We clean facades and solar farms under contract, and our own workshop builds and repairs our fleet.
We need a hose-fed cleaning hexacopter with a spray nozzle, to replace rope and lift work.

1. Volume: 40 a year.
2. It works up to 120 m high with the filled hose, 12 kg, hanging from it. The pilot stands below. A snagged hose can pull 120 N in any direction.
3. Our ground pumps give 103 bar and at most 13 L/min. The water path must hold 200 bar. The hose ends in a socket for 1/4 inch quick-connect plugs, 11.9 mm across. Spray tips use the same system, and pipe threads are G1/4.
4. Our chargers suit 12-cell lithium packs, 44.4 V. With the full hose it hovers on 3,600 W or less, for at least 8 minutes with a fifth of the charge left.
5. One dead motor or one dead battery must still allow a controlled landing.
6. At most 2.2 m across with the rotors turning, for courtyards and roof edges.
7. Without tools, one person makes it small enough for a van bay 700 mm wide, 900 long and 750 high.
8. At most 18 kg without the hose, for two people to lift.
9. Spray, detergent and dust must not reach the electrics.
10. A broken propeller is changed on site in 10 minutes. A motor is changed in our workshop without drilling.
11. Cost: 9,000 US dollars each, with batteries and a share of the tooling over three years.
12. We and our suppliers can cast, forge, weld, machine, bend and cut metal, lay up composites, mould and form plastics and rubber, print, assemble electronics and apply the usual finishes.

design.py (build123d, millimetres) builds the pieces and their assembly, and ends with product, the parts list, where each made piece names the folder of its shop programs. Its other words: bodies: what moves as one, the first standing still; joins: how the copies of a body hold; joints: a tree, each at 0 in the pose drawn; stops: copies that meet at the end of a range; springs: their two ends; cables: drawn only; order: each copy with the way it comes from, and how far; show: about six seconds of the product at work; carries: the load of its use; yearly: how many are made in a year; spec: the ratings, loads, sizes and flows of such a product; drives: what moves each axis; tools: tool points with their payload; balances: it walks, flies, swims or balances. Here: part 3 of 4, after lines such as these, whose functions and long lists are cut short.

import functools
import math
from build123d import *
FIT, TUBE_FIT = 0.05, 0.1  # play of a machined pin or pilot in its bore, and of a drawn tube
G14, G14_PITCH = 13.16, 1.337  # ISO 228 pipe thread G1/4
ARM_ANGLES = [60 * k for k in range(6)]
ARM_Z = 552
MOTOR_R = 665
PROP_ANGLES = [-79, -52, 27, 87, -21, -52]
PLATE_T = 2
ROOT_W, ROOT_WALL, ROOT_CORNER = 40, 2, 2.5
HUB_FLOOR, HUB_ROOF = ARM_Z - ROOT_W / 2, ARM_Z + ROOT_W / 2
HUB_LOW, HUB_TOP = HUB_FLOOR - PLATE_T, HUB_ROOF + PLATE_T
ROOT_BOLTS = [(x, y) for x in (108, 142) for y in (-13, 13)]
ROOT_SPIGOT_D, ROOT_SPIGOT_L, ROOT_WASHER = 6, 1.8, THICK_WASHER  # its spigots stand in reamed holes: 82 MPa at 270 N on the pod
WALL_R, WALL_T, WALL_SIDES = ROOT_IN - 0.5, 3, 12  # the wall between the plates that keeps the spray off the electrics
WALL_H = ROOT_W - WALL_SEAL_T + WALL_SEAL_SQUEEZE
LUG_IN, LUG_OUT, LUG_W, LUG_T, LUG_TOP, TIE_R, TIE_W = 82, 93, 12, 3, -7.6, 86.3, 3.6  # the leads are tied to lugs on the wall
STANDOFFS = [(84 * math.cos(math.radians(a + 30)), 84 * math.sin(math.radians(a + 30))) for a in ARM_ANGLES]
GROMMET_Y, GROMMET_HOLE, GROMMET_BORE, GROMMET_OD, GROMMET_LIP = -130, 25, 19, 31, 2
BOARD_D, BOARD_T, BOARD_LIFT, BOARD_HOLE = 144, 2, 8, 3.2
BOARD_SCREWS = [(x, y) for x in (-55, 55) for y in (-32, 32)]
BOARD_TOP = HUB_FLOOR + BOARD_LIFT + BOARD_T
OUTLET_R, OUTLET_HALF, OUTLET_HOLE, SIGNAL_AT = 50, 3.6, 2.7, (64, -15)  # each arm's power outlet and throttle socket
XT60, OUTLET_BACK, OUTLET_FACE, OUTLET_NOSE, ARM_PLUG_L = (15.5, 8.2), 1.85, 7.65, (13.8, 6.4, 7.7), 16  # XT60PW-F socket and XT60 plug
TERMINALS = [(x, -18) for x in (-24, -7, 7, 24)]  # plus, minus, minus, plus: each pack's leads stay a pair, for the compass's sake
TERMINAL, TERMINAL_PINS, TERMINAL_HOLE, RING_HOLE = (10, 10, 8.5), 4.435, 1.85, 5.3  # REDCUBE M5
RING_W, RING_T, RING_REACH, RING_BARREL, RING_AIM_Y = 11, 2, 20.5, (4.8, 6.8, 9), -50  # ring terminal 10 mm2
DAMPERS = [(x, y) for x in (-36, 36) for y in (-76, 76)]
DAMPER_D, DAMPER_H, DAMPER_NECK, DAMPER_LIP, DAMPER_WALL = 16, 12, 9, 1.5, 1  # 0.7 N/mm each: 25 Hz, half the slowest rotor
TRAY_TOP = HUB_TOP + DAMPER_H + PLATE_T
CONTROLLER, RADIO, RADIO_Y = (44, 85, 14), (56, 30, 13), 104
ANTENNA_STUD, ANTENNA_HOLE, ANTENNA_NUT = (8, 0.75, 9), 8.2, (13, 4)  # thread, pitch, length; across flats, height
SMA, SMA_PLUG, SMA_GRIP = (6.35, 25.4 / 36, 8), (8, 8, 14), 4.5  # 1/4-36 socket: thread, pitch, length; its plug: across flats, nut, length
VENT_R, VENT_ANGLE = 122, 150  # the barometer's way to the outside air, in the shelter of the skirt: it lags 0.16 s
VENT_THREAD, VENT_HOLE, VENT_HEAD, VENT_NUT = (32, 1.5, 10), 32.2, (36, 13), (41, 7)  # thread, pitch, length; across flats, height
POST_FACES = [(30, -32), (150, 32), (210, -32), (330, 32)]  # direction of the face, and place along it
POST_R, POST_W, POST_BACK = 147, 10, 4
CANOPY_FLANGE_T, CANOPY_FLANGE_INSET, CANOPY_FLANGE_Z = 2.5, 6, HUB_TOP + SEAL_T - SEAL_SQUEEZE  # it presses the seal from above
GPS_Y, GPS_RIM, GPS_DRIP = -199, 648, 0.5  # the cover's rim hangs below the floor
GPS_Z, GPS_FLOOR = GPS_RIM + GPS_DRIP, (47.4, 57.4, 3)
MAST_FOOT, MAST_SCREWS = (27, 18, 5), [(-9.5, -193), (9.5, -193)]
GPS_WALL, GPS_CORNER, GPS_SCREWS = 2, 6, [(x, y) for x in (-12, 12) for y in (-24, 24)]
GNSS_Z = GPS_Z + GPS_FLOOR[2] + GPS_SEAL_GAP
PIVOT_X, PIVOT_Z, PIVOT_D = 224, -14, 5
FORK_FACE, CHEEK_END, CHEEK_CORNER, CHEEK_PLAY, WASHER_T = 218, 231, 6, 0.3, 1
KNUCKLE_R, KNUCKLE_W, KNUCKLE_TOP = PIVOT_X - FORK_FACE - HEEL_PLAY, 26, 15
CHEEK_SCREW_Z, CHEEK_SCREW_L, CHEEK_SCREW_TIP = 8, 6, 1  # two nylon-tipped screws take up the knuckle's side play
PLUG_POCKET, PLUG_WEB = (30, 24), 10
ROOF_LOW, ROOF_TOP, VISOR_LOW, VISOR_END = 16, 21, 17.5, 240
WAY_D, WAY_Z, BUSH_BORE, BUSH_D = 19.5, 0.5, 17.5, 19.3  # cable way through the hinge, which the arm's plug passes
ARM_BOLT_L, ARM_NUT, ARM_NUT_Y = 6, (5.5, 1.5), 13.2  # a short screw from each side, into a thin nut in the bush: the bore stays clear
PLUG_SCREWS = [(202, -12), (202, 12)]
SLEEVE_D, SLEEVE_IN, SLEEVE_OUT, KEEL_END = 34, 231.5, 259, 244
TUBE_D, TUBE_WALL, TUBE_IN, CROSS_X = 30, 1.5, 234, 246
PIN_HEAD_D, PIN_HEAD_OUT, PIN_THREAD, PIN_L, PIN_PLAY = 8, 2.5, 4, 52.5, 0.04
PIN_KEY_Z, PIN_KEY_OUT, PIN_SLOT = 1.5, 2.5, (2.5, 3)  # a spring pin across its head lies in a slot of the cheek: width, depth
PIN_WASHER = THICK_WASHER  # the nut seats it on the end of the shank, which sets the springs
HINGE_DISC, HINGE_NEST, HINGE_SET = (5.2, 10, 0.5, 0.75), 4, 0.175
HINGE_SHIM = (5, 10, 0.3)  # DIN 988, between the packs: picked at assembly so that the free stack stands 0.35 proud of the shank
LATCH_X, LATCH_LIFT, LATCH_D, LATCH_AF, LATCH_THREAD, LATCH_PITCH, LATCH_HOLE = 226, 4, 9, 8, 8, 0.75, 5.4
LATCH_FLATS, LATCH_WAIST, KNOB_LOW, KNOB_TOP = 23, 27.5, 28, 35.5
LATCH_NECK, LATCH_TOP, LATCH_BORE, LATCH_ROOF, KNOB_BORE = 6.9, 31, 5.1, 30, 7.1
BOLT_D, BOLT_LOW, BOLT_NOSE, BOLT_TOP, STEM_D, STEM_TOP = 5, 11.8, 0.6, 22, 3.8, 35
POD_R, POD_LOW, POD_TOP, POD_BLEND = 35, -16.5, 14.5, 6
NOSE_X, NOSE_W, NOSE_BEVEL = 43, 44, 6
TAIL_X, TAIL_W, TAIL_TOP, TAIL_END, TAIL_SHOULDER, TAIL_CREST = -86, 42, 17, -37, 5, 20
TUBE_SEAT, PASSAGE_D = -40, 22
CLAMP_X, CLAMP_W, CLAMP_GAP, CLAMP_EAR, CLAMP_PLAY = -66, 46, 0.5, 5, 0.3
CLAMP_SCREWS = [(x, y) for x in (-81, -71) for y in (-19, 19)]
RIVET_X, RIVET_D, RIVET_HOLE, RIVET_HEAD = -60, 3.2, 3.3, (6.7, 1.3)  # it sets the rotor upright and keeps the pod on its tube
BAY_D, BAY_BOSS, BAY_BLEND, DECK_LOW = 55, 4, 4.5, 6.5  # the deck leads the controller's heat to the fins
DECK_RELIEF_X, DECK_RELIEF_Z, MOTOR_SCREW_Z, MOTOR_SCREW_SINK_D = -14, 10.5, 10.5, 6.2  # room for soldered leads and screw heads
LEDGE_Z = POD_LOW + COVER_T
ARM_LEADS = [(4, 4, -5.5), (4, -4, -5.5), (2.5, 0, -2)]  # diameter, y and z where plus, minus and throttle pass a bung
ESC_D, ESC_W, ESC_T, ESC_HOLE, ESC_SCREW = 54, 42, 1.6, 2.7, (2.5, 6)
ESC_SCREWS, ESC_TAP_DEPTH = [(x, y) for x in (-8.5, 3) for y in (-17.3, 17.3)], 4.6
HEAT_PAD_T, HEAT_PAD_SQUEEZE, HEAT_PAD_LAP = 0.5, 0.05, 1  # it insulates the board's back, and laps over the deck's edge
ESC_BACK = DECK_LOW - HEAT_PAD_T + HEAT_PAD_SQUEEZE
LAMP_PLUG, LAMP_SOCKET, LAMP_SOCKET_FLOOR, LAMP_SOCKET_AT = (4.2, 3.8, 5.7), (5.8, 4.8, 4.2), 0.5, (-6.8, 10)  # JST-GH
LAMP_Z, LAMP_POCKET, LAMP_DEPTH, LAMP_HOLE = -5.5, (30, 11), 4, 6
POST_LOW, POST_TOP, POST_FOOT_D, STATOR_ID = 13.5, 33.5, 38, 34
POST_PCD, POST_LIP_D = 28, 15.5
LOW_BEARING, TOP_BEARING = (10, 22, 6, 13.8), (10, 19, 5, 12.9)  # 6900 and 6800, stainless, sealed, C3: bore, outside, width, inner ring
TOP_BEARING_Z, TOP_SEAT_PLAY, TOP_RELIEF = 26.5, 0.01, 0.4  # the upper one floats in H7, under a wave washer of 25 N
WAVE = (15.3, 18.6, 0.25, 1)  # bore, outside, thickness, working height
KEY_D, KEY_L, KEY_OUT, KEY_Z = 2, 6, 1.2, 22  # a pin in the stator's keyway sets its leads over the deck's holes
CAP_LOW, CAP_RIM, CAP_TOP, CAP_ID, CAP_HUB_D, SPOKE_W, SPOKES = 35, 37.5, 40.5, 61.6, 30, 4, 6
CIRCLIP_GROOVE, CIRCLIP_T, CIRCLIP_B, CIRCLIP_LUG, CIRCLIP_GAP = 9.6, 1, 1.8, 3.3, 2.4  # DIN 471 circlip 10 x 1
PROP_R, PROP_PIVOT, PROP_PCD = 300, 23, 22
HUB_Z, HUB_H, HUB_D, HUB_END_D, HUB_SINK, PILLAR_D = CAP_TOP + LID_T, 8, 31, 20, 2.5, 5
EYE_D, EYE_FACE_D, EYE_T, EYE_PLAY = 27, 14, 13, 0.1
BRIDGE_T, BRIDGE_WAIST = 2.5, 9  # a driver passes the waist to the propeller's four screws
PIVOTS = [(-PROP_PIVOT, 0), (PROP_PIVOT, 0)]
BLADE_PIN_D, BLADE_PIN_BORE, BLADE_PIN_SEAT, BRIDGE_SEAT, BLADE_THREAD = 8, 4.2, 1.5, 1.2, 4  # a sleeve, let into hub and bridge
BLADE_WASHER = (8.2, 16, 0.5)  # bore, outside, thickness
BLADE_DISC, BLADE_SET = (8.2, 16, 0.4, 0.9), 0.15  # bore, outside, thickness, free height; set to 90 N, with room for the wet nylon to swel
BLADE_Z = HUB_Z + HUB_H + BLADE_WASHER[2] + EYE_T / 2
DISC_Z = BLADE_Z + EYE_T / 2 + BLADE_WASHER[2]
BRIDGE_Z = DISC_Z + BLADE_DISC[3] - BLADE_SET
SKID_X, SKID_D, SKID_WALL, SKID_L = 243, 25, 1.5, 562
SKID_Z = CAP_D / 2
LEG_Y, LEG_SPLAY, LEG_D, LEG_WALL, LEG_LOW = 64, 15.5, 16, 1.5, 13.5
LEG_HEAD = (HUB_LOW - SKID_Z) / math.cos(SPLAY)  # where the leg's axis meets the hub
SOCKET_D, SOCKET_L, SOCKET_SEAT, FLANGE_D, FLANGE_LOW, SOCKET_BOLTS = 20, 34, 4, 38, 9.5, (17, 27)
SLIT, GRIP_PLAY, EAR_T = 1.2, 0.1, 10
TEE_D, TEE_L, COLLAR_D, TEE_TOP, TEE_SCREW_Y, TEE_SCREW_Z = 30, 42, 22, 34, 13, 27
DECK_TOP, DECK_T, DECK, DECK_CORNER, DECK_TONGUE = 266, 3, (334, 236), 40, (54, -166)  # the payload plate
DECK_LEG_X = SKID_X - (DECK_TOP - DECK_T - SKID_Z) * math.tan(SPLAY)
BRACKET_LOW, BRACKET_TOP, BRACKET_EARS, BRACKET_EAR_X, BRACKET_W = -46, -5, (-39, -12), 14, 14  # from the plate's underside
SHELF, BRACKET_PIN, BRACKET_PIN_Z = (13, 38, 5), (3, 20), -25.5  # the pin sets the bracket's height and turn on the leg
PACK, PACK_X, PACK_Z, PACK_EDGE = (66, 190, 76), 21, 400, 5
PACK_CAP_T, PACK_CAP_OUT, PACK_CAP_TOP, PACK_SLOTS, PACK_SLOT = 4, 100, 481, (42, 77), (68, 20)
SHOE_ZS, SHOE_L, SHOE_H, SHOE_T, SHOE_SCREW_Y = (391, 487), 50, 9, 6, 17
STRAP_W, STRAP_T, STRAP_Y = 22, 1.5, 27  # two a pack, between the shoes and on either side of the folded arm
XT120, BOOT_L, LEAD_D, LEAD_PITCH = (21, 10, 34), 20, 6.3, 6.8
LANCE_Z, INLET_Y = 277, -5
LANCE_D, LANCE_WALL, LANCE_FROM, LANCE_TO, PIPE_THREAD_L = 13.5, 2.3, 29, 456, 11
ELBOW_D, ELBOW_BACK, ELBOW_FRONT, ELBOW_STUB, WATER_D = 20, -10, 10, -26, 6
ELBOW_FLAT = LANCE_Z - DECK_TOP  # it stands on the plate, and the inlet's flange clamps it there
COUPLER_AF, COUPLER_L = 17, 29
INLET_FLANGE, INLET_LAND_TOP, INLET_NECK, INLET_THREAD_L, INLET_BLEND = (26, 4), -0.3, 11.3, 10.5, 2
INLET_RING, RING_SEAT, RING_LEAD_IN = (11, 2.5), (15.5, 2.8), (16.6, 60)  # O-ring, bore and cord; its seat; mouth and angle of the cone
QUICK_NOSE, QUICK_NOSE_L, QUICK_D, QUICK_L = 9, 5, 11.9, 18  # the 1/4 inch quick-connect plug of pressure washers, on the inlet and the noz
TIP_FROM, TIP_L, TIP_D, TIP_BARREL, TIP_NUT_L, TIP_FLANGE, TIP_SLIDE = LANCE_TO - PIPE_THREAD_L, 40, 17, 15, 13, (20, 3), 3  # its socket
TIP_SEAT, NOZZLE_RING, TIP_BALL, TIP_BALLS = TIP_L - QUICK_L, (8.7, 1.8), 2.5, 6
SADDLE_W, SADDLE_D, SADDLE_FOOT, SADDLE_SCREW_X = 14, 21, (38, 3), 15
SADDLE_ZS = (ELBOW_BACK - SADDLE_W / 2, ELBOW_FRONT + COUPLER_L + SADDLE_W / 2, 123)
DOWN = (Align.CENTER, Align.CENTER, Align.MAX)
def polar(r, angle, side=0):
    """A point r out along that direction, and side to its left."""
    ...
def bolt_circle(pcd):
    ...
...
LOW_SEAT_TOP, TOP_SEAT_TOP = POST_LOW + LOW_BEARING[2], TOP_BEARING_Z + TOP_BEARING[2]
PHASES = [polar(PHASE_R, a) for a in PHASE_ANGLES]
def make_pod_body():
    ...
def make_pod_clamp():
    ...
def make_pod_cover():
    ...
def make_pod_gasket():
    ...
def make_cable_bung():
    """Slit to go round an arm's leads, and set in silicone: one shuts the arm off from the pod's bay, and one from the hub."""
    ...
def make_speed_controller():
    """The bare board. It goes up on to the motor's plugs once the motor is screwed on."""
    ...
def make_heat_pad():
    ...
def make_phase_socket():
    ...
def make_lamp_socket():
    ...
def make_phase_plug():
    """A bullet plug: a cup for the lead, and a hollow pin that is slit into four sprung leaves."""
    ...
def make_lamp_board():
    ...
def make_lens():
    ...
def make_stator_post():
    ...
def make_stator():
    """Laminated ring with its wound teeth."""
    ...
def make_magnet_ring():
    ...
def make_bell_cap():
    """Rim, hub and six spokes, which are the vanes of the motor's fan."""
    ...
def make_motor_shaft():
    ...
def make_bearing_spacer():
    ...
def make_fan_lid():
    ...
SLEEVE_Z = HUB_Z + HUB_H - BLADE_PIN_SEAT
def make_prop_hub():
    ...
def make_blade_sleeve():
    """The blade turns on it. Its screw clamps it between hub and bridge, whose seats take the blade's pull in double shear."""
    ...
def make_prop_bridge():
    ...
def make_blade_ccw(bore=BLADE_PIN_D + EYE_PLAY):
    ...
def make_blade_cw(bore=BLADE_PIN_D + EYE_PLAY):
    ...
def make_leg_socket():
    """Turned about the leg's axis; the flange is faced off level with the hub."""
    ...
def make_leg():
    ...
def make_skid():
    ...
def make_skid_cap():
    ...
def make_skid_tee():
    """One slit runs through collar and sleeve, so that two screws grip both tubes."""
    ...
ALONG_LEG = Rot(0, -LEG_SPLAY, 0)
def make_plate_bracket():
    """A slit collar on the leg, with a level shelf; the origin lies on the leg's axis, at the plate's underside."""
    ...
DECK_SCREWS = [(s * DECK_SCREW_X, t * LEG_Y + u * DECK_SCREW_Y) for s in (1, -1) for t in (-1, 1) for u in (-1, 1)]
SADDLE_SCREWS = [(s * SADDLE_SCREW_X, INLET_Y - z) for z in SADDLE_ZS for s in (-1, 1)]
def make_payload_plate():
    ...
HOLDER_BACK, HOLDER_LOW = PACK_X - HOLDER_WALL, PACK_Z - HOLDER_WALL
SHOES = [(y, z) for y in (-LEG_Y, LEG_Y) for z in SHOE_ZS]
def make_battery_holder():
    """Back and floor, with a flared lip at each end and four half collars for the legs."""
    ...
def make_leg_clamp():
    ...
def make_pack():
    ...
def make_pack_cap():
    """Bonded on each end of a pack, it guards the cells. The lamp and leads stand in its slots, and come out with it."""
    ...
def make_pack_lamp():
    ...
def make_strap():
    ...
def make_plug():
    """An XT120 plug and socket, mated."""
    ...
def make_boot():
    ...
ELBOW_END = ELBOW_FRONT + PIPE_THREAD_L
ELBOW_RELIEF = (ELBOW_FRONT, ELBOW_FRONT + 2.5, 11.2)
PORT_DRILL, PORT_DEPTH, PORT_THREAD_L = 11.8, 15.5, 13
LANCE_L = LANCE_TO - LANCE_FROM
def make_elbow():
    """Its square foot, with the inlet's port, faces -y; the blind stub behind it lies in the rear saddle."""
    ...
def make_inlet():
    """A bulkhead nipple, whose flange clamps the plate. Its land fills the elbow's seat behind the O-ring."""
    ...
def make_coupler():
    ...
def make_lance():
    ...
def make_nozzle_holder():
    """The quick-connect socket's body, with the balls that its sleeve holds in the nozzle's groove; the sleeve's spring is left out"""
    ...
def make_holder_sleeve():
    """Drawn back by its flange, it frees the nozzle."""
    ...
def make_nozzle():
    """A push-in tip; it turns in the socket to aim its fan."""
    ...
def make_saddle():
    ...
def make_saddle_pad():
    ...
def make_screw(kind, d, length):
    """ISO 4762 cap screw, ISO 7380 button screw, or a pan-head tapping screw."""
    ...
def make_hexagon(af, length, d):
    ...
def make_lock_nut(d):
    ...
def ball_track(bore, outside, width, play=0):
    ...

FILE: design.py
def make_outer_ring(bore, outside, width, inner):
    """A bearing's outer ring with its row of balls, and the seals that lie back from its faces."""
    r = outside / 2 - (outside - bore) / 8
    with BuildPart() as ring:
        add(turned([(outside / 2, 0), (outside / 2, width)],
                   [(r, 0), (r, 0.3), (inner / 2, 0.3), (inner / 2, width - 0.3), (r, width - 0.3), (r, width)]))
        add(ball_track(bore, outside, width))
    return ring.part


def make_inner_ring(bore, outside, width, inner):
    with BuildPart() as ring:
        add(make_ring(bore, inner, width))
        add(ball_track(bore, outside, width, 0.01), mode=Mode.SUBTRACT)
    return ring.part


def make_circlip():
    r = CIRCLIP_GROOVE / 2
    lugs = [s * (CIRCLIP_GAP / 2 + 1.5) for s in (-1, 1)]
    with BuildPart() as clip:
        with BuildSketch():
            with Locations((0, 0.2 * CIRCLIP_B)):
                Circle(r + 0.8 * CIRCLIP_B)
            with Locations(*[(x, -0.6 * r) for x in lugs]):
                Rectangle(3, r + CIRCLIP_LUG, align=(Align.CENTER, Align.MAX))
            Circle(r + CIRCLIP_LUG, mode=Mode.INTERSECT)
            Circle(r, mode=Mode.SUBTRACT)
            Rectangle(CIRCLIP_GAP, 2 * r, align=(Align.CENTER, Align.MAX), mode=Mode.SUBTRACT)
            with Locations(*[(x, -6) for x in lugs]):
                Circle(0.75, mode=Mode.SUBTRACT)  # for the pliers
        extrude(amount=CIRCLIP_T)
    return clip.part


def make_o_ring(bore, cord):
    with BuildPart() as ring:
        Torus((bore + cord) / 2, cord / 2)
    return ring.part


def make_disc_spring(bore, outside, t, free):
    """DIN 2093, at its free height: it is drawn into what it presses."""
    return turned([(outside / 2, 0), (outside / 2, t)], [(bore / 2, free - t), (bore / 2, free)])


def make_wave_washer():
    """Three waves, at their working height."""
    bore, outside, t, high = WAVE
    rims = [Edge.make_spline([(*polar(d / 2, a), (high - t) / 2 * (1 + math.cos(math.radians(3 * a)))) for a in range(0, 360, 10)], periodic=True)
            for d in (bore, outside)]
    with BuildPart() as washer:
        extrude(Face.make_surface_from_curves(*rims), amount=t, dir=(0, 0, 1))
    return washer.part


def make_spring_pin(d, length):
    """ISO 8752, as it sits in its hole."""
    with BuildPart() as pin:
        add(turned([(0.4 * d, -length), (d / 2, 0.2 * d - length), (d / 2, -0.2 * d), (0.4 * d, 0)], [(0.3 * d, -length), (0.3 * d, 0)]))
        Box(0.12 * d, d, length, align=(Align.CENTER, Align.MAX, Align.MAX), mode=Mode.SUBTRACT)
    return pin.part


def make_cheek_screw():
    """An M4 set screw, standing on its nylon tip."""
    with BuildPart() as screw:
        add(turned([(1, 0), (1, CHEEK_SCREW_TIP), (1.6, CHEEK_SCREW_TIP), (2, CHEEK_SCREW_TIP + 0.4), (2, CHEEK_SCREW_L - 0.4),
                    (1.6, CHEEK_SCREW_L)]))
        with BuildSketch(Plane.XY.offset(CHEEK_SCREW_L)):
            RegularPolygon(1, 6, major_radius=False)
        extrude(amount=-2.5, mode=Mode.SUBTRACT)
    return screw.part


def make_rivet():
    """A blind rivet as set, with its mandrel's head in it."""
    r, (head, crown), grip = RIVET_D / 2, RIVET_HEAD, TAIL_TOP - math.sqrt((TUBE_D / 2 - TUBE_WALL) ** 2 - RIVET_D**2 / 4)
    dome = [(head / 2, 0), (head / 2, 0.45), (0.32 * head, 0.8 * crown), (1, crown)]
    return turned([(r, -grip - RIVET_D), (r + 0.7, -grip - 1.2), (r, -grip), (r, 0), *dome],
                  [(0, -grip - RIVET_D), (0, 0.4), (1, 0.4)])


def make_cable_tie(lead):
    """Round a lug of the hub's wall and the leads of that diameter on it."""
    with BuildPart() as tie:
        for wall, mode in ((1, Mode.ADD), (0, Mode.SUBTRACT)):
            with BuildSketch(Plane.YZ) as loop, Locations((0, LUG_TOP - LUG_T - wall)):
                Rectangle(max(LUG_W, LEAD_PITCH + lead) + 2 * wall, LUG_T + lead + 2 * wall, align=(Align.CENTER, Align.MIN))
                fillet(loop.vertices().group_by(Axis.Y)[-1], lead / 2 + wall)
            extrude(amount=TIE_W / 2, both=True, mode=mode)
        with Locations((0, 0, LUG_TOP - LUG_T - 1)):
            Box(5, 5, 3.5, align=DOWN)
    return tie.part


def make_grommet():
    with BuildPart() as grommet:
        with Locations((0, 0, GROMMET_LIP / 2), (0, 0, -PLATE_T - GROMMET_LIP / 2)):
            Cylinder(GROMMET_OD / 2, GROMMET_LIP)
        fillet(grommet.edges(), 0.4 * GROMMET_LIP)
        Cylinder(GROMMET_HOLE / 2, PLATE_T, align=DOWN)
        Hole(GROMMET_BORE / 2)
        fillet(grommet.edges().filter_by(GeomType.CIRCLE).filter_by(lambda e: abs(e.radius - GROMMET_BORE / 2) < 0.01), 0.2 * GROMMET_LIP)
    return grommet.part


def make_damper():
    """A hollow ball, with a neck and a lip at each end that button into the plates."""
    r, neck, lip, ends = DAMPER_D / 2, DAMPER_NECK / 2, DAMPER_NECK / 2 + DAMPER_LIP, DAMPER_H / 2 + PLATE_T
    button = [(lip, DAMPER_H / 2), (neck, DAMPER_H / 2), (neck, ends), (lip, ends), (neck, ends + DAMPER_LIP),
              (neck - DAMPER_WALL, ends + DAMPER_LIP), *[(x - DAMPER_WALL, DAMPER_H / 2 - DAMPER_WALL) for x in (neck, lip)]]
    with BuildPart() as damper:
        with BuildSketch(Plane.XZ):
            with BuildLine():
                ThreePointArc((lip, -DAMPER_H / 2), (r, 0), (lip, DAMPER_H / 2))
                ThreePointArc((lip - DAMPER_WALL, DAMPER_WALL - DAMPER_H / 2), (r - DAMPER_WALL, 0), (lip - DAMPER_WALL, DAMPER_H / 2 - DAMPER_WALL))
                for s in (-1, 1):
                    Polyline(*[(x, s * z) for x, z in button])
            make_face()
        revolve(axis=Axis.Z)
    return damper.part


# ---------------------------------------------------------------- places

X, Y, Z = Vector(1, 0, 0), Vector(0, 1, 0), Vector(0, 0, 1)
ARMS = [Rot(0, 0, a) * Pos(0, 0, ARM_Z) for a in ARM_ANGLES]
PODS = [arm * Pos(MOTOR_R, 0, 0) for arm in ARMS]
ROTORS = [pod * Rot(0, 0, p - a) for pod, a, p in zip(PODS, ARM_ANGLES, PROP_ANGLES)]
BLADES = [Rot(0, 0, a) * Pos(PROP_PIVOT, 0, BLADE_Z) for a in (0, 180)]
SIDES = [Rot(0, 0, a) * Pos(SKID_X, 0, SKID_Z) * ALONG_LEG for a in (0, 180)]  # right, left
LEGS = [SIDES[i] * Pos(0, t * s * LEG_Y, 0) for i, s in enumerate((1, -1)) for t in (-1, 1)]
BRACKETS = [Pos(s * DECK_LEG_X, t * LEG_Y, DECK_TOP - DECK_T) * Rot(0, 0, 90 - 90 * s) for s in (1, -1) for t in (-1, 1)]
LANCE = Pos(0, INLET_Y, LANCE_Z) * Rot(90, 0, 0)
RINGS = [Pos(x, y, BOARD_TOP + TERMINAL[2]) * Rot(0, 0, math.degrees(math.atan2(RING_AIM_Y - y, to - x)))
         for (x, y), to in zip(TERMINALS, PACK_LEAD_XS)]
PIVOT_PINS = [arm * Plane((PIVOT_X, ROOT_W / 2, PIVOT_Z), x_dir=X, z_dir=-Y).location for arm in ARMS]
CONTROLLERS = [pod * Pos(0, 0, ESC_BACK) * Rot(180, 0, 0) for pod in PODS]
ARM_SIDES = [Plane((CROSS_X, 0, 0), x_dir=X, z_dir=s * Y).location for s in (1, -1)]
COAX_PLUGS = [Pos(0, RADIO_Y, HUB_TOP) * socket * Pos(0, 0, SMA[2] - SMA_GRIP) for socket in SMA_SOCKETS]
VENT = Pos(*VENT_AT) * Rot(0, 0, VENT_ANGLE + 30)
BUNGS = [frame * Plane.YZ.offset(x).location for frames, x in ((PODS, TUBE_SEAT + 1), (ARMS, WALL_R - WALL_T)) for frame in frames]
PLUGS = [((88, -112, 351), (-17, 13, -34), (1, 0, -0.5)), ((140, -22, 381), (-32, -3, 29), (0.5, -1, 0.5)),  # centre, along, across; right side
         ((-213, -74, 349), (17, 22, -42), (1, 1, 1)), ((-149, -92, 325), (-21, 0, 28), (1, -0.6, 0.75))]  # left side
PLUG_PLACES = [Plane(at, x_dir=Vector(along).cross(Vector(across)).cross(Vector(along)), z_dir=along).location for at, along, across in PLUGS]
BALANCE_PLUGS = [Pos(*at) * Rot(0, 0, -35) for at in ((158, -128, 446), (-163, -126, 414))]


def each(frames, *places):
    """Every place in every frame."""
    return [frame * (place if isinstance(place, Location) else Pos(*place)) for frame in frames for place in places or [Location()]]


def heads(points, z, way=1):
    """Screws or nuts at these points on the face at z, which looks up (1) or down (-1)."""
    return [Pos(x, y, z) * Rot(90 - 90 * way, 0, 0) for x, y in points]


def point(frame, *at):
    return (frame * Pos(*at)).position


def way(frame, *direction):
    return point(frame, *direction) - frame.position


def pack_end(side, x, z):
    """A point on the front end of the right (0) or left (1) pack."""
    return point(SIDES[side], x, (2 * side - 1) * PACK[1] / 2, z)


if __name__ == "__main__":
    button3 = {length: make_screw("button", 3, length) for length in (ARM_BOLT_L, 8, 10, 12, 25)}
    cap3 = {length: make_screw("cap", 3, length) for length in (8, 10, 12, 16, 25)}
    nut3, nut4, lens, ccw, cw = make_lock_nut(3), make_lock_nut(4), make_lens(), make_blade_ccw(), make_blade_cw()

    def fit(piece, places):
        return [piece.moved(place) for place in places]

    assembly = Compound(children=[
        Pos(0, 0, HUB_LOW) * make_bottom_plate(),  # Bottom plate-1
        Pos(0, 0, HUB_ROOF) * make_top_plate(),  # Top plate-1
        Pos(0, GROMMET_Y, HUB_FLOOR) * make_grommet(),  # Grommet-1
        *fit(make_hexagon(5.5, ROOT_W, 3), heads(STANDOFFS, HUB_FLOOR)),  # Hub standoff
        *fit(make_canopy_post(), [Rot(0, 0, a) * Pos(POST_R, s, ARM_Z) for a, s in POST_FACES]),  # Canopy post
        *fit(button3[8], heads(HUB_SCREWS, HUB_LOW, -1) + heads(HUB_SCREWS, HUB_TOP)),  # Hub screw
        *fit(make_ring(*ROOT_WASHER), heads(HUB_BOLTS, HUB_TOP) + heads(HUB_BOLTS, HUB_LOW, -1)),  # Root washer
        *fit(make_screw("cap", 4, 55), heads(HUB_BOLTS, HUB_TOP + ROOT_WASHER[2])),  # Root bolt
        *fit(nut4, heads(HUB_BOLTS, HUB_LOW - ROOT_WASHER[2], -1)),  # Root nut
        *fit(make_hexagon(5.5, BOARD_LIFT, 3), heads(BOARD_SCREWS, HUB_FLOOR)),  # Board spacer
        Pos(0, 0, BOARD_TOP - BOARD_T) * make_distribution_board(),  # Distribution board-1
        *fit(make_screw("button", 3, 5), heads(BOARD_SCREWS, HUB_LOW, -1) + heads(BOARD_SCREWS, BOARD_TOP)),  # Board screw
        *fit(make_arm_outlet(), each(ARMS, (OUTLET_R, 0, BOARD_TOP - ARM_Z))),  # Arm outlet
        *fit(make_arm_plug(), each(ARMS, (OUTLET_R + OUTLET_FACE, 0, BOARD_TOP - ARM_Z + XT60[1] / 2))),  # Arm plug
        *fit(make_pack_terminal(), heads(TERMINALS, BOARD_TOP)),  # Pack terminal
        *fit(make_ring_terminal(), RINGS),  # Ring terminal
        *fit(make_screw("button", 5, 10), each(RINGS, (0, 0, RING_T))),  # Terminal screw
        Pos(0, 0, ARM_Z) * make_hub_wall(),  # Hub wall-1
        Pos(0, 0, HUB_FLOOR + WALL_H) * make_wall_gasket(),  # Wall gasket-1
        Pos(0, WALL_T - WALL_R, ARM_Z) * Plane.XZ.location * make_pack_bung(),  # Pack bung-1
        *fit(make_cable_tie(LEAD_D), [Rot(0, 0, a) * Pos(TIE_R, side, ARM_Z) for a, side in LUGS[6:]]),  # Pack tie
        *fit(make_damper(), heads(DAMPERS, HUB_TOP + DAMPER_H / 2)),  # Damper
        Pos(0, 0, TRAY_TOP - PLATE_T) * make_tray(),  # Controller tray-1
        Pos(0, 0, TRAY_TOP) * make_controller(),  # Flight controller-1
        Pos(0, RADIO_Y, HUB_TOP) * make_radio(),  # Radio-1
        *fit(make_antenna(), heads(ANTENNAS, HUB_LOW)),  # Antenna
        *fit(make_hexagon(*ANTENNA_NUT, ANTENNA_STUD[0]), heads(ANTENNAS, HUB_FLOOR)),  # Antenna nut
        *fit(make_antenna_plug(), COAX_PLUGS),  # Antenna plug
        VENT * Pos(0, 0, HUB_ROOF) * make_vent(),  # Membrane vent-1
        VENT * Pos(0, 0, HUB_TOP) * make_hexagon(*VENT_NUT, VENT_THREAD[0]),  # Vent nut-1
        Pos(0, 0, HUB_TOP) * make_canopy_seal(),  # Canopy seal-1
        make_canopy(),  # Canopy-1
        Pos(0, 0, CANOPY_FLANGE_Z) * make_canopy_flange(),  # Canopy flange-1
        *fit(make_ring(3.2, 7, WASHER_T), CANOPY_SCREWS),  # Canopy washer
        *fit(button3[8], each(CANOPY_SCREWS, (0, 0, 0.85 * WASHER_T))),  # Canopy screw
        make_gps_mast(),  # GPS mast-1
        *fit(cap3[12], heads(MAST_SCREWS, HUB_TOP + MAST_FOOT[2])),  # Mast screw
        *fit(nut3, heads(MAST_SCREWS, HUB_ROOF, -1)),  # Mast nut
        Pos(0, GPS_Y, GNSS_Z) * make_gnss(),  # GNSS module-1
        Pos(0, GPS_Y, GPS_Z + GPS_FLOOR[2]) * make_gps_gasket(),  # GPS gasket-1
        Pos(0, GPS_Y, GPS_RIM) * make_gps_cover(),  # GPS cover-1
        *fit(make_screw("pan", 2.9, 13), heads([(x, GPS_Y + y) for x, y in GPS_SCREWS], GPS_Z, -1)),  # GPS screw
        *fit(make_root_tube(), ARMS),  # Root tube
        *fit(make_root_sleeve(), each(ARMS, *heads(ROOT_BOLTS, 0))),  # Root sleeve
        *fit(make_cable_tie(ARM_LEADS[0][0]), each(ARMS, (TIE_R, 0, 0))),  # Cable tie
        *fit(make_hinge_fork(), ARMS),  # Hinge fork
        *fit(make_ring(BUSH_BORE, BUSH_D, PLUG_WEB), each(ARMS, aim((FORK_FACE, 0, WAY_Z), -X))),  # Fork bush
        *fit(button3[10], each(ARMS, *heads(PLUG_SCREWS, -ROOT_W / 2, -1))),  # Fork screw
        *fit(make_hinge_pin(), PIVOT_PINS),  # Hinge pin
        *fit(make_spring_pin(KEY_D, KEY_L), each(PIVOT_PINS, aim((0, PIN_HEAD_R + PIN_KEY_OUT, PIN_KEY_Z), Y))),  # Hinge key
        *fit(make_disc_spring(*HINGE_DISC), each(PIVOT_PINS, *HINGE_DISCS)),  # Hinge spring
        *fit(make_ring(*HINGE_SHIM), each(PIVOT_PINS, (0, 0, HINGE_SHIM_Z - HINGE_SHIM[2] / 2))),  # Hinge shim
        *fit(make_ring(*PIN_WASHER), each(PIVOT_PINS, (0, 0, SHANK_END))),  # Hinge thrust washer
        *fit(nut4, each(PIVOT_PINS, (0, 0, SHANK_END + PIN_WASHER[2]))),  # Hinge nut
        *fit(make_ring(5.3, 10, WASHER_T), each(ARMS, *[aim((PIVOT_X, s * KNUCKLE_W / 2, PIVOT_Z), s * Y) for s in (-1, 1)])),  # Hinge washer
        *fit(make_cheek_screw(), each(ARMS, *[aim((PIVOT_X, s * (KNUCKLE_W / 2 + FIT), CHEEK_SCREW_Z), s * Y) for s in (-1, 1)])),  # Cheek screw
        *fit(make_latch_body(), each(ARMS, (LATCH_X, 0, 0))),  # Latch body
        *fit(make_latch_bolt(), each(ARMS, (LATCH_X, 0, 0))),  # Latch bolt
        *fit(make_latch_spring(), each(ARMS, (LATCH_X, 0, BOLT_TOP))),  # Latch spring
        *fit(make_latch_knob(), each(ARMS, (LATCH_X, 0, 0))),  # Latch knob
        *fit(make_arm_socket(), ARMS),  # Arm socket
        *fit(make_socket_bush(), ARMS),  # Socket bush
        *fit(make_arm_tube(), each(ARMS, Pos(TUBE_IN, 0, 0) * Rot(0, 90, 0))),  # Arm tube
        *fit(button3[ARM_BOLT_L], each(each(ARMS, *ARM_SIDES), (0, 0, SLEEVE_D / 2))),  # Arm bolt
        *fit(make_hexagon(*ARM_NUT, 3), each(each(ARMS, *ARM_SIDES), (0, 0, ARM_NUT_Y - ARM_NUT[1]))),  # Arm nut
        *fit(make_pod_body(), PODS),  # Pod body
        *fit(make_pod_clamp(), PODS),  # Pod clamp
        *fit(cap3[12], each(PODS, *heads(CLAMP_SCREWS, CLAMP_EAR - 0.5))),  # Pod clamp screw
        *fit(make_rivet(), each(PODS, (RIVET_X, 0, TAIL_TOP))),  # Pod rivet
        *fit(make_cable_bung(), BUNGS),  # Cable bung
        *fit(make_pod_gasket(), each(PODS, (0, 0, LEDGE_Z))),  # Pod gasket
        *fit(make_pod_cover(), each(PODS, (0, 0, POD_LOW))),  # Pod cover
        *fit(cap3[8], each(PODS, *heads(COVER_SCREWS, POD_LOW, -1))),  # Cover screw
        *fit(make_heat_pad(), each(PODS, (0, 0, DECK_LOW - HEAT_PAD_T))),  # Heat pad
        *fit(make_speed_controller(), CONTROLLERS),  # Speed controller
        *fit(make_screw("button", *ESC_SCREW), each(CONTROLLERS, *heads(ESC_SCREWS, ESC_T))),  # Controller screw
        *fit(make_phase_socket(), each(CONTROLLERS, *heads(PHASES[::-1], 0))),  # Phase socket
        *fit(make_phase_plug(), each(PODS, *heads(PHASES, ESC_BACK))),  # Phase plug
        *fit(make_lamp_socket(), each(CONTROLLERS, (*LAMP_SOCKET_AT, ESC_T))),  # Lamp socket
        *fit(make_case(LAMP_PLUG, 0.3), each(CONTROLLERS, (*LAMP_SOCKET_AT, ESC_T + LAMP_SOCKET_FLOOR))),  # Lamp plug
        *fit(make_lamp_board(), each(PODS, Plane.YZ.location * Pos(0, LAMP_Z, NOSE_X - LAMP_DEPTH))),  # Lamp board
        *fit(lens, each(PODS[:4], Plane.YZ.location * Pos(0, LAMP_Z, NOSE_X))),  # Blue lens
        *fit(lens, each(PODS[4:], Plane.YZ.location * Pos(0, LAMP_Z, NOSE_X))),  # Green lens
        *fit(make_stator_post(), PODS),  # Stator post
        *fit(cap3[10], each(PODS, *heads(bolt_circle(POST_PCD), MOTOR_SCREW_Z, -1))),  # Motor screw
        *fit(make_stator(), PODS),  # Stator
        *fit(make_spring_pin(KEY_D, KEY_L), each(PODS, aim((STATOR_ID / 2 + KEY_OUT, 0, KEY_Z), X))),  # Stator key
        *fit(make_wave_washer(), each(PODS, (0, 0, TOP_SEAT_TOP))),  # Bearing spring
        *fit(make_outer_ring(*LOW_BEARING), each(PODS, (0, 0, POST_LOW))),  # Lower bearing outer ring
        *fit(make_inner_ring(*LOW_BEARING), each(ROTORS, (0, 0, POST_LOW))),  # Lower bearing inner ring
        *fit(make_outer_ring(*TOP_BEARING), each(PODS, (0, 0, TOP_BEARING_Z))),  # Upper bearing outer ring
        *fit(make_inner_ring(*TOP_BEARING), each(ROTORS, (0, 0, TOP_BEARING_Z))),  # Upper bearing inner ring
        *fit(make_bearing_spacer(), each(ROTORS, (0, 0, LOW_SEAT_TOP))),  # Bearing spacer
        *fit(make_motor_shaft(), ROTORS),  # Motor shaft
        *fit(make_circlip(), each(ROTORS, (0, 0, POST_LOW - CIRCLIP_T))),  # Shaft circlip
        *fit(make_magnet_ring(), ROTORS),  # Magnet ring
        *fit(make_bell_cap(), ROTORS),  # Bell cap
        *fit(make_fan_lid(), each(ROTORS, (0, 0, CAP_TOP))),  # Fan lid
        *fit(make_prop_hub(), each(ROTORS, (0, 0, HUB_Z))),  # Propeller hub

        *fit(cap3[12], each(ROTORS, *heads(bolt_circle(PROP_PCD), HUB_Z + HUB_H - HUB_SINK))),  # Propeller screw
        *fit(make_blade_sleeve(), each(ROTORS, *heads(PIVOTS[::-1], SLEEVE_Z))),  # Blade sleeve
        *fit(make_ring(*BLADE_WASHER), each(ROTORS, *[b * Pos(0, 0, z) for b in BLADES for z in (-EYE_T / 2 - BLADE_WASHER[2], EYE_T / 2)])),  # Blade washer
        *fit(ccw, each(ROTORS[::2], *BLADES)),  # Anticlockwise blade
        *fit(cw, each(ROTORS[1::2], *BLADES)),  # Clockwise blade
        *fit(make_prop_bridge(), each(ROTORS, (0, 0, BRIDGE_Z))),  # Propeller bridge
        *fit(make_disc_spring(*BLADE_DISC), each(ROTORS, *heads(PIVOTS[::-1], DISC_Z))),  # Blade spring
        *fit(make_screw("cap", BLADE_THREAD, 25), each(ROTORS, *heads(PIVOTS[::-1], BRIDGE_Z + BRIDGE_T))),  # Blade screw
        *fit(make_leg_socket(), each(LEGS, (0, 0, LEG_HEAD))),  # Leg socket
        *fit(button3[8], heads(SOCKET_SCREWS, HUB_FLOOR)),  # Leg socket screw
        *fit(make_leg(), each(LEGS, (0, 0, LEG_LOW))),  # Leg
        *fit(button3[25], each(LEGS, *[aim((SOCKET_D / 2, 0, LEG_HEAD - z), X) for z in SOCKET_BOLTS])),  # Leg bolt
        *fit(nut3, each(LEGS, *[aim((-SOCKET_D / 2, 0, LEG_HEAD - z), -X) for z in SOCKET_BOLTS])),  # Leg nut
        *fit(make_skid(), each(SIDES, aim((0, -SKID_L / 2, 0), Y))),  # Skid
        *fit(make_skid_cap(), each(SIDES, *[aim((0, s * SKID_L / 2, 0), -s * Y) for s in (-1, 1)])),  # Skid cap
        *fit(make_skid_tee(), LEGS),  # Skid tee
        *fit(cap3[16], each(LEGS, *[aim((EAR_T / 2, s * TEE_SCREW_Y, TEE_SCREW_Z), X) for s in (-1, 1)])),  # Tee screw
        *fit(nut3, each(LEGS, *[aim((-EAR_T / 2, s * TEE_SCREW_Y, TEE_SCREW_Z), -X) for s in (-1, 1)])),  # Tee nut
        *fit(make_plate_bracket(), BRACKETS),  # Plate bracket
        *fit(cap3[16], each(BRACKETS, *[ALONG_LEG * aim((BRACKET_EAR_X, EAR_T / 2, z), Y) for z in BRACKET_EARS])),  # Bracket screw
        *fit(nut3, each(BRACKETS, *[ALONG_LEG * aim((BRACKET_EAR_X, -EAR_T / 2, z), -Y) for z in BRACKET_EARS])),  # Bracket nut
        *fit(make_spring_pin(*BRACKET_PIN), each(BRACKETS, ALONG_LEG * aim((0, BRACKET_PIN[1] / 2, BRACKET_PIN_Z), Y))),  # Bracket pin
        Pos(0, 0, DECK_TOP - DECK_T) * make_payload_plate(),  # Payload plate-1
        *fit(make_screw("button", 4, 16), heads(DECK_SCREWS, DECK_TOP)),  # Plate screw
        *fit(nut4, heads(DECK_SCREWS, DECK_TOP - DECK_T - SHELF[2], -1)),  # Plate nut
        *fit(make_battery_holder(), SIDES),  # Battery holder
        *fit(make_leg_clamp(), each(SIDES, *[(0, y, z) for y, z in SHOES])),  # Leg clamp
        *fit(cap3[25], each(SIDES, *[aim((HOLDER_BACK, y + s * SHOE_SCREW_Y, z), X) for y, z in SHOES for s in (-1, 1)])),  # Holder screw
        *fit(make_pack(), each(SIDES, (PACK_X, 0, PACK_Z))),  # Battery
        *fit(make_pack_cap(), each(SIDES, *[(0, s * (PACK[1] + PACK_CAP_T) / 2, 0) for s in (-1, 1)])),  # Pack cap
        *fit(make_pack_lamp(), [aim(pack_end(i, PACK_SLOTS[0], 443), -Y) for i in (0, 1)]),  # Battery lamp
        *fit(make_strap(), each(SIDES, *[(0, s * STRAP_Y, 0) for s in (-1, 1)])),  # Battery strap
        *fit(make_plug(), PLUG_PLACES),  # Power plug
        *fit(make_boot(), each(PLUG_PLACES[1::2], *[Rot(a, 0, 0) * Pos(0, 0, XT120[2] / 2) for a in (0, 180)])),  # Plug boot
        *fit(make_case((20, 7, 12), 0.5), BALANCE_PLUGS),  # Balance plug
        LANCE * make_elbow(),  # Elbow-1
        Pos(0, INLET_Y, DECK_TOP) * make_inlet(),  # Inlet nipple-1
        Pos(0, INLET_Y, DECK_TOP + INLET_LAND_TOP + INLET_RING[1] / 2) * make_o_ring(*INLET_RING),  # Inlet ring-1
        LANCE * Pos(0, 0, ELBOW_FRONT) * make_coupler(),  # Lance coupler-1
        LANCE * Pos(0, 0, LANCE_FROM) * make_lance(),  # Lance-1
        LANCE * Pos(0, 0, TIP_FROM) * make_nozzle_holder(),  # Nozzle holder-1
        LANCE * Pos(0, 0, TIP_FROM) * make_holder_sleeve(),  # Holder sleeve-1
        LANCE * Pos(0, 0, TIP_FROM + TIP_SEAT + QUICK_NOSE_L / 2) * make_o_ring(*NOZZLE_RING),  # Nozzle ring-1
        LANCE * Pos(0, 0, TIP_FROM + TIP_SEAT) * make_nozzle(),  # Nozzle-1
        *fit(make_saddle_pad(), [Pos(0, INLET_Y - z, DECK_TOP) for z in SADDLE_ZS]),  # Saddle pad
        *fit(make_saddle(), [LANCE * Pos(0, 0, z) for z in SADDLE_ZS]),  # Saddle
        *fit(button3[12], heads(SADDLE_SCREWS, DECK_TOP + SADDLE_FOOT[1])),  # Saddle screw
        *fit(nut3, heads(SADDLE_SCREWS, DECK_TOP - DECK_T, -1)),  # Saddle nut
    ])


# ---------------------------------------------------------------- product

CARBON = "#2b2c2f anodised"
ANODISED, NYLON = "#1c1c1e anodised", "#1e1e20 plastic"
AL, STRONG_AL, BRASS = "aluminium 6061-T6", "aluminium 7075-T6", "brass C360"
STAINLESS, HARD_STAINLESS, SPRING_STRIP = "stainless steel 304", "stainless steel 420", "stainless spring steel 301"
MAIN = "lithium-polymer battery 12S 44.4 V 8 Ah 25 C, with protection board, thermistor and charge lamp"
MOTOR = "frameless outrunner motor 6215, 180 KV, 44.4 V 60 A"
TIP = "pressure washer quick-connect socket 1/4 inch, G1/4, 275 bar, with its push-in flat jet tip, 15 degrees, size 05"


def thread(male, d, pitch, start, end):
    return {"male": male, "d": d, "pitch": pitch, "from": list(start), "to": list(end)}


def made(name, material, finish, folder=None, **more):
    return {name: {"folder": folder or name.lower().replace(" ", "_"), "material": material, "finish": finish, **more}}


def bought(name, what, finish, material, grams, **more):
    return {name: {"bought": what, "finish": finish, "material": material, "grams": grams, **more}}


def fastener(size, name):
    """Screws, nuts and clips are stainless, bright on the arms, the lance and the canopy, and blackened elsewhere."""
    bright = name.split()[0] in ("Arm", "Pod", "Fork", "Hinge", "Saddle", "Canopy")
    look = {"material": "stainless steel A2", "finish": "stainless steel" if bright else "blackened steel"}
    return look if size.startswith(("ISO", "TAPPING", "DIN")) else {}


def tapped_ends(length, depth):
    return [thread(False, 3, 0.5, (0, 0, 0), (0, 0, depth)), thread(False, 3, 0.5, (0, 0, length), (0, 0, length - depth))]


# Every screw in metal that has no lock nut, the latches' bodies and their knobs go in with medium threadlocker.
STANDARD = {
    "ISO7380 M2.5x6": ["Controller screw"], "ISO7380 M3x5": ["Board screw"], "ISO7380 M3x6": ["Arm bolt"],
    "ISO7380 M3x8": ["Hub screw", "Canopy screw", "Leg socket screw"], "ISO7380 M3x10": ["Fork screw"],
    "ISO7380 M3x12": ["Saddle screw"], "ISO7380 M3x25": ["Leg bolt"], "ISO7380 M4x16": ["Plate screw"], "ISO7380 M5x10": ["Terminal screw"],
    "ISO4762 M3x8": ["Cover screw"], "ISO4762 M3x10": ["Motor screw"], "ISO4762 M3x12": ["Mast screw", "Pod clamp screw", "Propeller screw"],
    "ISO4762 M3x16": ["Tee screw", "Bracket screw"], "ISO4762 M3x25": ["Holder screw"],
    "ISO4762 M4x25": ["Blade screw"], "ISO4762 M4x55": ["Root bolt"], "TAPPING 2.9x13": ["GPS screw"],
    "ISO4035 M3": ["Arm nut"], "ISO4035 M8x0.75": ["Antenna nut"],
    "ISO10511 M3": ["Mast nut", "Leg nut", "Tee nut", "Bracket nut", "Saddle nut"], "ISO10511 M4": ["Root nut", "Hinge nut", "Plate nut"],
    "BEARING 6900": ["Lower bearing outer ring", "Lower bearing inner ring"],
    "BEARING 6800": ["Upper bearing outer ring", "Upper bearing inner ring"],
}
PIECES = {
    **made("Bottom plate", AL, CARBON), **made("Top plate", AL, CARBON), **made("Controller tray", AL, CARBON),
    **made("Payload plate", AL, "#55565a anodised"),
    **made("Root tube", AL, CARBON), **made("Arm tube", AL, CARBON), **made("Leg", AL, CARBON), **made("Skid", AL, CARBON),
    **made("Canopy", "ASA", "#e4e5e8 plastic"), **made("Canopy seal", "foam", "#c8c8c8 rubber"), **made("Canopy post", AL, ANODISED),
    **made("Canopy flange", "ASA", "#e4e5e8 plastic"), **made("Root sleeve", AL, "aluminium"), **made("Socket bush", "PA12", NYLON),
    **made("Distribution board", "FR4", "green plastic"), **made("Lamp board", "FR4", "white plastic"),
    **made("Speed controller", "FR4", "green plastic"), **made("Heat pad", "silicone", "#9aa0a6 rubber"),
    **made("GPS mast", "PA12", "#1e1e20 paint"), **made("GPS cover", "PA12", "#e4e5e8 paint"), **made("GPS gasket", "foam", "black rubber"),
    **made("Hub wall", "PA12", NYLON), **made("Wall gasket", "foam", "black rubber"), **made("Pack bung", "rubber EPDM", "black rubber"),
    **made("Hinge fork", STRONG_AL, ANODISED, threads=[thread(False, LATCH_THREAD, LATCH_PITCH, (LATCH_X, 0, ROOF_TOP), (LATCH_X, 0, ROOF_LOW))]),
    **made("Arm socket", STRONG_AL, ANODISED),
    **made("Hinge pin", HARD_STAINLESS, "stainless steel", threads=[thread(True, PIN_THREAD, 0.7, (0, 0, PIN_L), (0, 0, PIN_THREAD_END))]),
    **made("Latch body", BRASS, "brass", threads=[thread(True, LATCH_THREAD, LATCH_PITCH, (0, 0, ROOF_LOW), (0, 0, LATCH_RELIEF[0]))]),
    **made("Latch bolt", HARD_STAINLESS, "stainless steel", threads=[thread(True, 3, 0.5, (0, 0, STEM_TOP), (0, 0, LATCH_TOP - 0.5))]),
    **made("Latch knob", BRASS, "brass", threads=[thread(False, 3, 0.5, (0, 0, LATCH_TOP), (0, 0, KNOB_TOP))]),
    **made("Latch spring", STAINLESS, "stainless steel"),
    **made("Pod body", AL, ANODISED), **made("Pod clamp", AL, ANODISED), **made("Pod cover", "aluminium 5052-H32", ANODISED),
    **made("Pod gasket", "foam", "black rubber"), **made("Cable bung", "rubber EPDM", "black rubber"),
    **made("Blue lens", "resin", "#4aa8ff plastic", "lens"), **made("Green lens", "resin", "#2bf060 plastic", "lens"),
    **made("Stator post", AL, "aluminium"), **made("Bearing spacer", "stainless steel 303", "stainless steel"),
    **made("Motor shaft", HARD_STAINLESS, "stainless steel"),
    **made("Bell cap", AL, ANODISED), **made("Fan lid", "aluminium 5052-H32", ANODISED), **made("Propeller hub", AL, ANODISED),
    **made("Propeller bridge", AL, ANODISED), **made("Blade sleeve", "stainless steel 303", "stainless steel"),
    **made("Anticlockwise blade", "PA6-GF30", "#3c3d41 plastic"), **made("Clockwise blade", "PA6-GF30", "#3c3d41 plastic"),
    **made("Leg socket", AL, ANODISED), **made("Skid tee", "PA12", NYLON), **made("Plate bracket", "PA12", NYLON),
    **made("Battery holder", "PA12", NYLON), **made("Leg clamp", AL, ANODISED), **made("Saddle", AL, ANODISED),
    **made("Pack cap", "PA12", NYLON), **made("Saddle pad", "rubber EPDM", "black rubber"),
    **made("Elbow", BRASS, "brass", threads=[thread(True, G14, G14_PITCH, (0, 0, ELBOW_END), (0, 0, ELBOW_RELIEF[1])),
                                             thread(False, G14, G14_PITCH, (0, RING_SEAT[1] - ELBOW_FLAT, 0), (0, PORT_THREAD_L - ELBOW_FLAT, 0))]),
    **made("Inlet nipple", "stainless steel 303", "stainless steel",
           threads=[thread(True, G14, G14_PITCH, (0, 0, INLET_THREAD_L), (0, 0, RING_SEAT[1]))]),
    **made("Lance coupler", "stainless steel 303", "stainless steel", threads=[thread(False, G14, G14_PITCH, (0, 0, 0), (0, 0, COUPLER_L))]),
    **made("Lance", STAINLESS, "stainless steel", threads=[thread(True, G14, G14_PITCH, (0, 0, z), (0, 0, z + s * PIPE_THREAD_L))
                                                           for z, s in ((0, 1), (LANCE_L, -1))]),
    **{name: {"bought": size, **fastener(size, name)} for size, names in STANDARD.items() for name in names},
    **bought("Stator", MOTOR, "copper", "laminated steel and copper", 175),
    **bought("Magnet ring", MOTOR, ANODISED, "steel ring with neodymium magnets", 88),
    **bought("Phase socket", "bullet socket 3.5 mm for boards, 60 A", "gold", "gilt brass", 0.45),
    **bought("Phase plug", "bullet plug 3.5 mm in its sleeve, 60 A", "black plastic", "gilt brass", 0.6, flexible=True),
    **bought("Lamp socket", "JST-GH board socket BM02B-GHS-TBT, 2 poles", "white plastic", "PA6", 0.1),
    **bought("Lamp plug", "JST-GH plug, 2 poles", "white plastic", "PA6", 0.1),
    **bought("Arm outlet", "XT60PW-F board socket, 30 A, 60 A peak", "#f0b820 plastic", "PA6", 3.5),
    **bought("Arm plug", "XT60 plug, 30 A, 60 A peak", "#f0b820 plastic", "PA6", 3),
    **bought("Pack terminal", "board screw terminal REDCUBE M5, 85 A, 150 A peak", "tin", "brass, tinned", 5.5,
             threads=[thread(False, 5, 0.8, (0, 0, TERMINAL[2]), (0, 0, 0))]),
    **bought("Ring terminal", "ring terminal 10 mm2, M5, with a heat-shrink sleeve on its barrel", "tin", "copper, tinned", 3.6),
    **bought("Flight controller", "flight controller 5 V 3 W with gyros, barometer and buzzer", "#d2601a plastic", "plastic case", 60),
    **bought("Radio", "control and telemetry receiver 2.4 GHz 12 V 2 W, two SMA sockets", "dark grey plastic", "plastic case", 35,
             threads=[thread(True, *SMA[:2], point(socket, 0, 0, SMA[2]), socket.position) for socket in SMA_SOCKETS]),
    **bought("Antenna", "puck antenna 2.4 GHz, IP67, 36 x 14, with a sealed M8x0.75 stud and 300 mm of RG178", NYLON, "ABS case", 18,
             threads=[thread(True, *ANTENNA_STUD[:2], (0, 0, ANTENNA_STUD[2]), (0, 0, 0))]),
    **bought("Antenna plug", "SMA plug for RG178", "gold", "gilt brass", 2.6, threads=[thread(False, *SMA[:2], (0, 0, 0), (0, 0, SMA_GRIP))]),
    **bought("Membrane vent", "screw-in ePTFE membrane vent M32x1.5 with O-ring, IP69K, 16 L/min at 12 mbar", "black plastic", "PC", 13,
             threads=[thread(True, *VENT_THREAD[:2], (0, 0, VENT_THREAD[2]), (0, 0, 0))]),
    **bought("Vent nut", "nylon lock nut M32x1.5", "black plastic", "PA6", 5, threads=[thread(False, *VENT_THREAD[:2], (0, 0, 0), (0, 0, VENT_NUT[1]))]),
    **bought("GNSS module", "GNSS receiver with patch antenna and compass 5 V 0.5 W", "green plastic", "board and ceramic", 22),
    **bought("Battery", MAIN, "#232326 plastic", "pouch cells in heat-shrink sleeve", 2000),
    **bought("Battery lamp", MAIN, "#8fe0a0 plastic", "PC", 0.3),
    **bought("Battery strap", "hook-and-loop strap 22 x 400 with buckle", "#2c2c2e plastic", "fabric", 9, flexible=True),
    **bought("Power plug", "XT120 anti-spark plug and socket, mated, 60 A, 120 A peak", "#f0b820 plastic", "PA6", 20),
    **bought("Plug boot", "adhesive-lined heat-shrink boot for XT120", "black rubber", "rubber", 2),
    **bought("Balance plug", "JST-XAD plug, two rows, 14 poles", "white plastic", "PA6", 1),
    **bought("Skid cap", "rubber end cap for 25 mm tube", "black rubber", "rubber EPDM", 11),
    **bought("Grommet", "rubber grommet for a 25 mm hole, 25 x 19, 2 mm panel", "black rubber", "rubber", 2.99, flexible=True),
    **bought("Damper", "hollow silicone damping ball 16 x 12 for 9 mm holes, 0.7 N/mm", "black rubber", "silicone", 1.2),
    **bought("Hub standoff", "hexagon standoff M3 x 40, female-female, aluminium", "red paint", "aluminium", 2.2, threads=tapped_ends(ROOT_W, 8)),
    **bought("Board spacer", "brass board pillar M3 x 8, tapped through", "brass", "brass", 1.41, threads=tapped_ends(BOARD_LIFT, 4)),
    **bought("Blade washer", "stainless shim washer 8.2 x 16 x 0.5", "stainless steel", "stainless steel 304", 0.6),
    **bought("Blade spring", "disc spring DIN 2093 C, 16 x 8.2 x 0.4, stainless", "blackened steel", SPRING_STRIP, 0.47, flexible=True),
    **bought("Hinge washer", "phenolic friction washer 5.3 x 10 x 1", "#4a3020 plastic", "phenolic laminate", 0.08),
    **bought("Hinge spring", "disc spring DIN 2093 A, 10 x 5.2 x 0.5, stainless", "stainless steel", SPRING_STRIP, 0.22, flexible=True),
    **bought("Hinge shim", "shim washer DIN 988 5 x 10 x 0.3, stainless", "stainless steel", "stainless steel 304", 0.14),
    **bought("Hinge thrust washer", "thick washer DIN 7349 M4, 4.3 x 12 x 1.6, stainless", "stainless steel", "stainless steel A2", 1.25),
    **bought("Root washer", "thick washer DIN 7349 M4, 4.3 x 12 x 1.6, stainless", "blackened steel", "stainless steel A2", 1.25),
    **bought("Hinge key", "slotted spring pin ISO 8752 2 x 6, stainless", "stainless steel", "stainless spring steel", 0.09, flexible=True),
    **bought("Cheek screw", "set screw with nylon tip M4 x 6, stainless", "stainless steel", "stainless steel A2", 0.3,
             threads=[thread(True, 4, 0.7, (0, 0, CHEEK_SCREW_TIP), (0, 0, CHEEK_SCREW_L))]),
    **bought("Pod rivet", "aluminium blind rivet 3.2 x 8, dome, sealed, grip 3 to 5", ANODISED, "aluminium", 0.35, set=True),
    **bought("Bearing spring", "wave spring washer 18.6 x 15.3 x 0.25, stainless, 25 N", "stainless steel", SPRING_STRIP, 0.17, flexible=True),
    **bought("Stator key", "slotted spring pin ISO 8752 2 x 6, stainless", "stainless steel", "stainless spring steel", 0.09, flexible=True),
    **bought("Bracket pin", "slotted spring pin ISO 8752 3 x 20, stainless", "blackened steel", "stainless spring steel", 0.66, flexible=True),
    **bought("Shaft circlip", "shaft circlip DIN 471 10 x 1, groove 9.6 x 1.1", "stainless steel", "stainless spring steel", 0.35, flexible=True),
    **bought("Fork bush", "nylon cable bush 17.5 x 19.3 x 10", "black plastic", "PA6", 0.6),
    **bought("Cable tie", "cable tie 3.6 x 100", "black plastic", "PA6", 0.2, flexible=True),
    **bought("Pack tie", "cable tie 3.6 x 100", "black plastic", "PA6", 0.2, flexible=True),
    **bought("Canopy washer", "EPDM sealing washer 3.2 x 7 x 1", "#c8c8c8 rubber", "rubber EPDM", 0.04),
    **bought("Inlet ring", "ORING 11x2.5", "black rubber", "rubber NBR", 0.26),
    **bought("Nozzle holder", TIP, "brass", "brass", 32, threads=[thread(False, G14, G14_PITCH, (0, 0, 0), (0, 0, PIPE_THREAD_L + 1))]),
    **bought("Holder sleeve", TIP, "brass", "brass", 11), **bought("Nozzle ring", TIP, "black rubber", "rubber NBR", 0.1),
    **bought("Nozzle", TIP, "brass", "brass with a hardened stainless insert", 14),
}


def copies(name, count, group=0):
    """The names of the copies in one of the equal groups of a piece."""
    return [f"{name}-{group * count + i + 1}" for i in range(count)]


def put(names, direction=None, travel=40, **more):
    step = {"put": [names] if isinstance(names, str) else names, **more}
    return step if direction is None else {**step, "from": list(direction), "travel": travel}


def group(name, *steps):
    return {"group": name, "steps": list(steps)}


INSULATION = {"red": "#b8281e", "black": "#1a1a1a", "white": "#e0e0e0", "yellow": "#d8b020", "blue": "#2050b0", "orange": "#d86a18",
              "sleeved red": "#4a1a16"}


def cable(d, colour, points, bodies="frame", start=None, end=None):
    """A lead through the points, which passes each midway between the directions from the last and to the next."""
    points = [Vector(p) for p in points]
    ways = [((b - p).normalized() if b != p else Vector()) + ((p - a).normalized() if a != p else Vector()) for a, p,
            b in zip(points[:1] + points, points, points[1:] + points[-1:])]
    ways[0], ways[-1] = start or ways[0], end or ways[-1]
    bodies = [bodies] * len(points) if isinstance(bodies, str) else bodies
    return {"d": d, "finish": f"{INSULATION[colour]} rubber",
            "through": [[b, list(p), list(w.normalized())] for b, p, w in zip(bodies, points, ways)]}


bodies, joins, joints, stops, springs, drives, cables = {"frame": []}, [], [], [], [], [], []
root_steps, arm_steps, prop_steps = [], [], []
ON_ARM = ("Arm socket", "Socket bush", "Arm tube", "Pod body", "Pod clamp", "Pod rivet", "Cable bung", "Pod gasket", "Pod cover", "Heat pad",
          "Speed controller", "Lamp socket", "Lamp board", "Lamp plug", "Stator post", "Stator", "Stator key", "Bearing spring",
          "Lower bearing outer ring", "Upper bearing outer ring")
ON_ROTOR = ("Magnet ring", "Bell cap", "Motor shaft", "Bearing spacer", "Shaft circlip", "Lower bearing inner ring", "Upper bearing inner ring",
            "Fan lid", "Propeller hub", "Propeller bridge")
ARM_JOINS = [
    ("Arm plug", "Arm outlet", "press"), ("Fork bush", "Hinge fork", "glue"), ("Socket bush", "Arm socket", "glue"),
    ("Hinge fork", "Root tube", "glue"), ("Arm tube", "Arm socket", "glue"), ("Pod clamp", "Arm tube", "clamp"),
    ("Cable bung", "Pod body", "glue"), ("Lamp socket", "Speed controller", "solder"), ("Lamp board", "Pod body", "glue"),
    ("Stator", "Stator post", "glue"), ("Magnet ring", "Bell cap", "glue"), ("Motor shaft", "Bell cap", "press"),
    ("Lamp plug", "Lamp socket", "press"), ("Stator key", "Stator post", "press"), ("Lower bearing outer ring", "Stator post", "press"),
    ("Lower bearing inner ring", "Motor shaft", "press"), ("Upper bearing inner ring", "Motor shaft", "press"), ("Hinge key", "Hinge pin", "press"),
]
LENSES = copies("Blue lens", 4) + copies("Green lens", 2)
BLADE_NAMES = [copies("Clockwise blade" if k % 2 else "Anticlockwise blade", 2, k // 2) for k in range(6)]
SLACK = [(CROSS_X + 41 + 35 * k, 6 if k % 2 else -8) for k in range(8)]  # the leads snake in the arm tube, which pays out 25 mm at the fold
STOWED = [(a - p) % 180 - 90 for a, p in zip(ARM_ANGLES, PROP_ANGLES)]  # turns each propeller across its arm
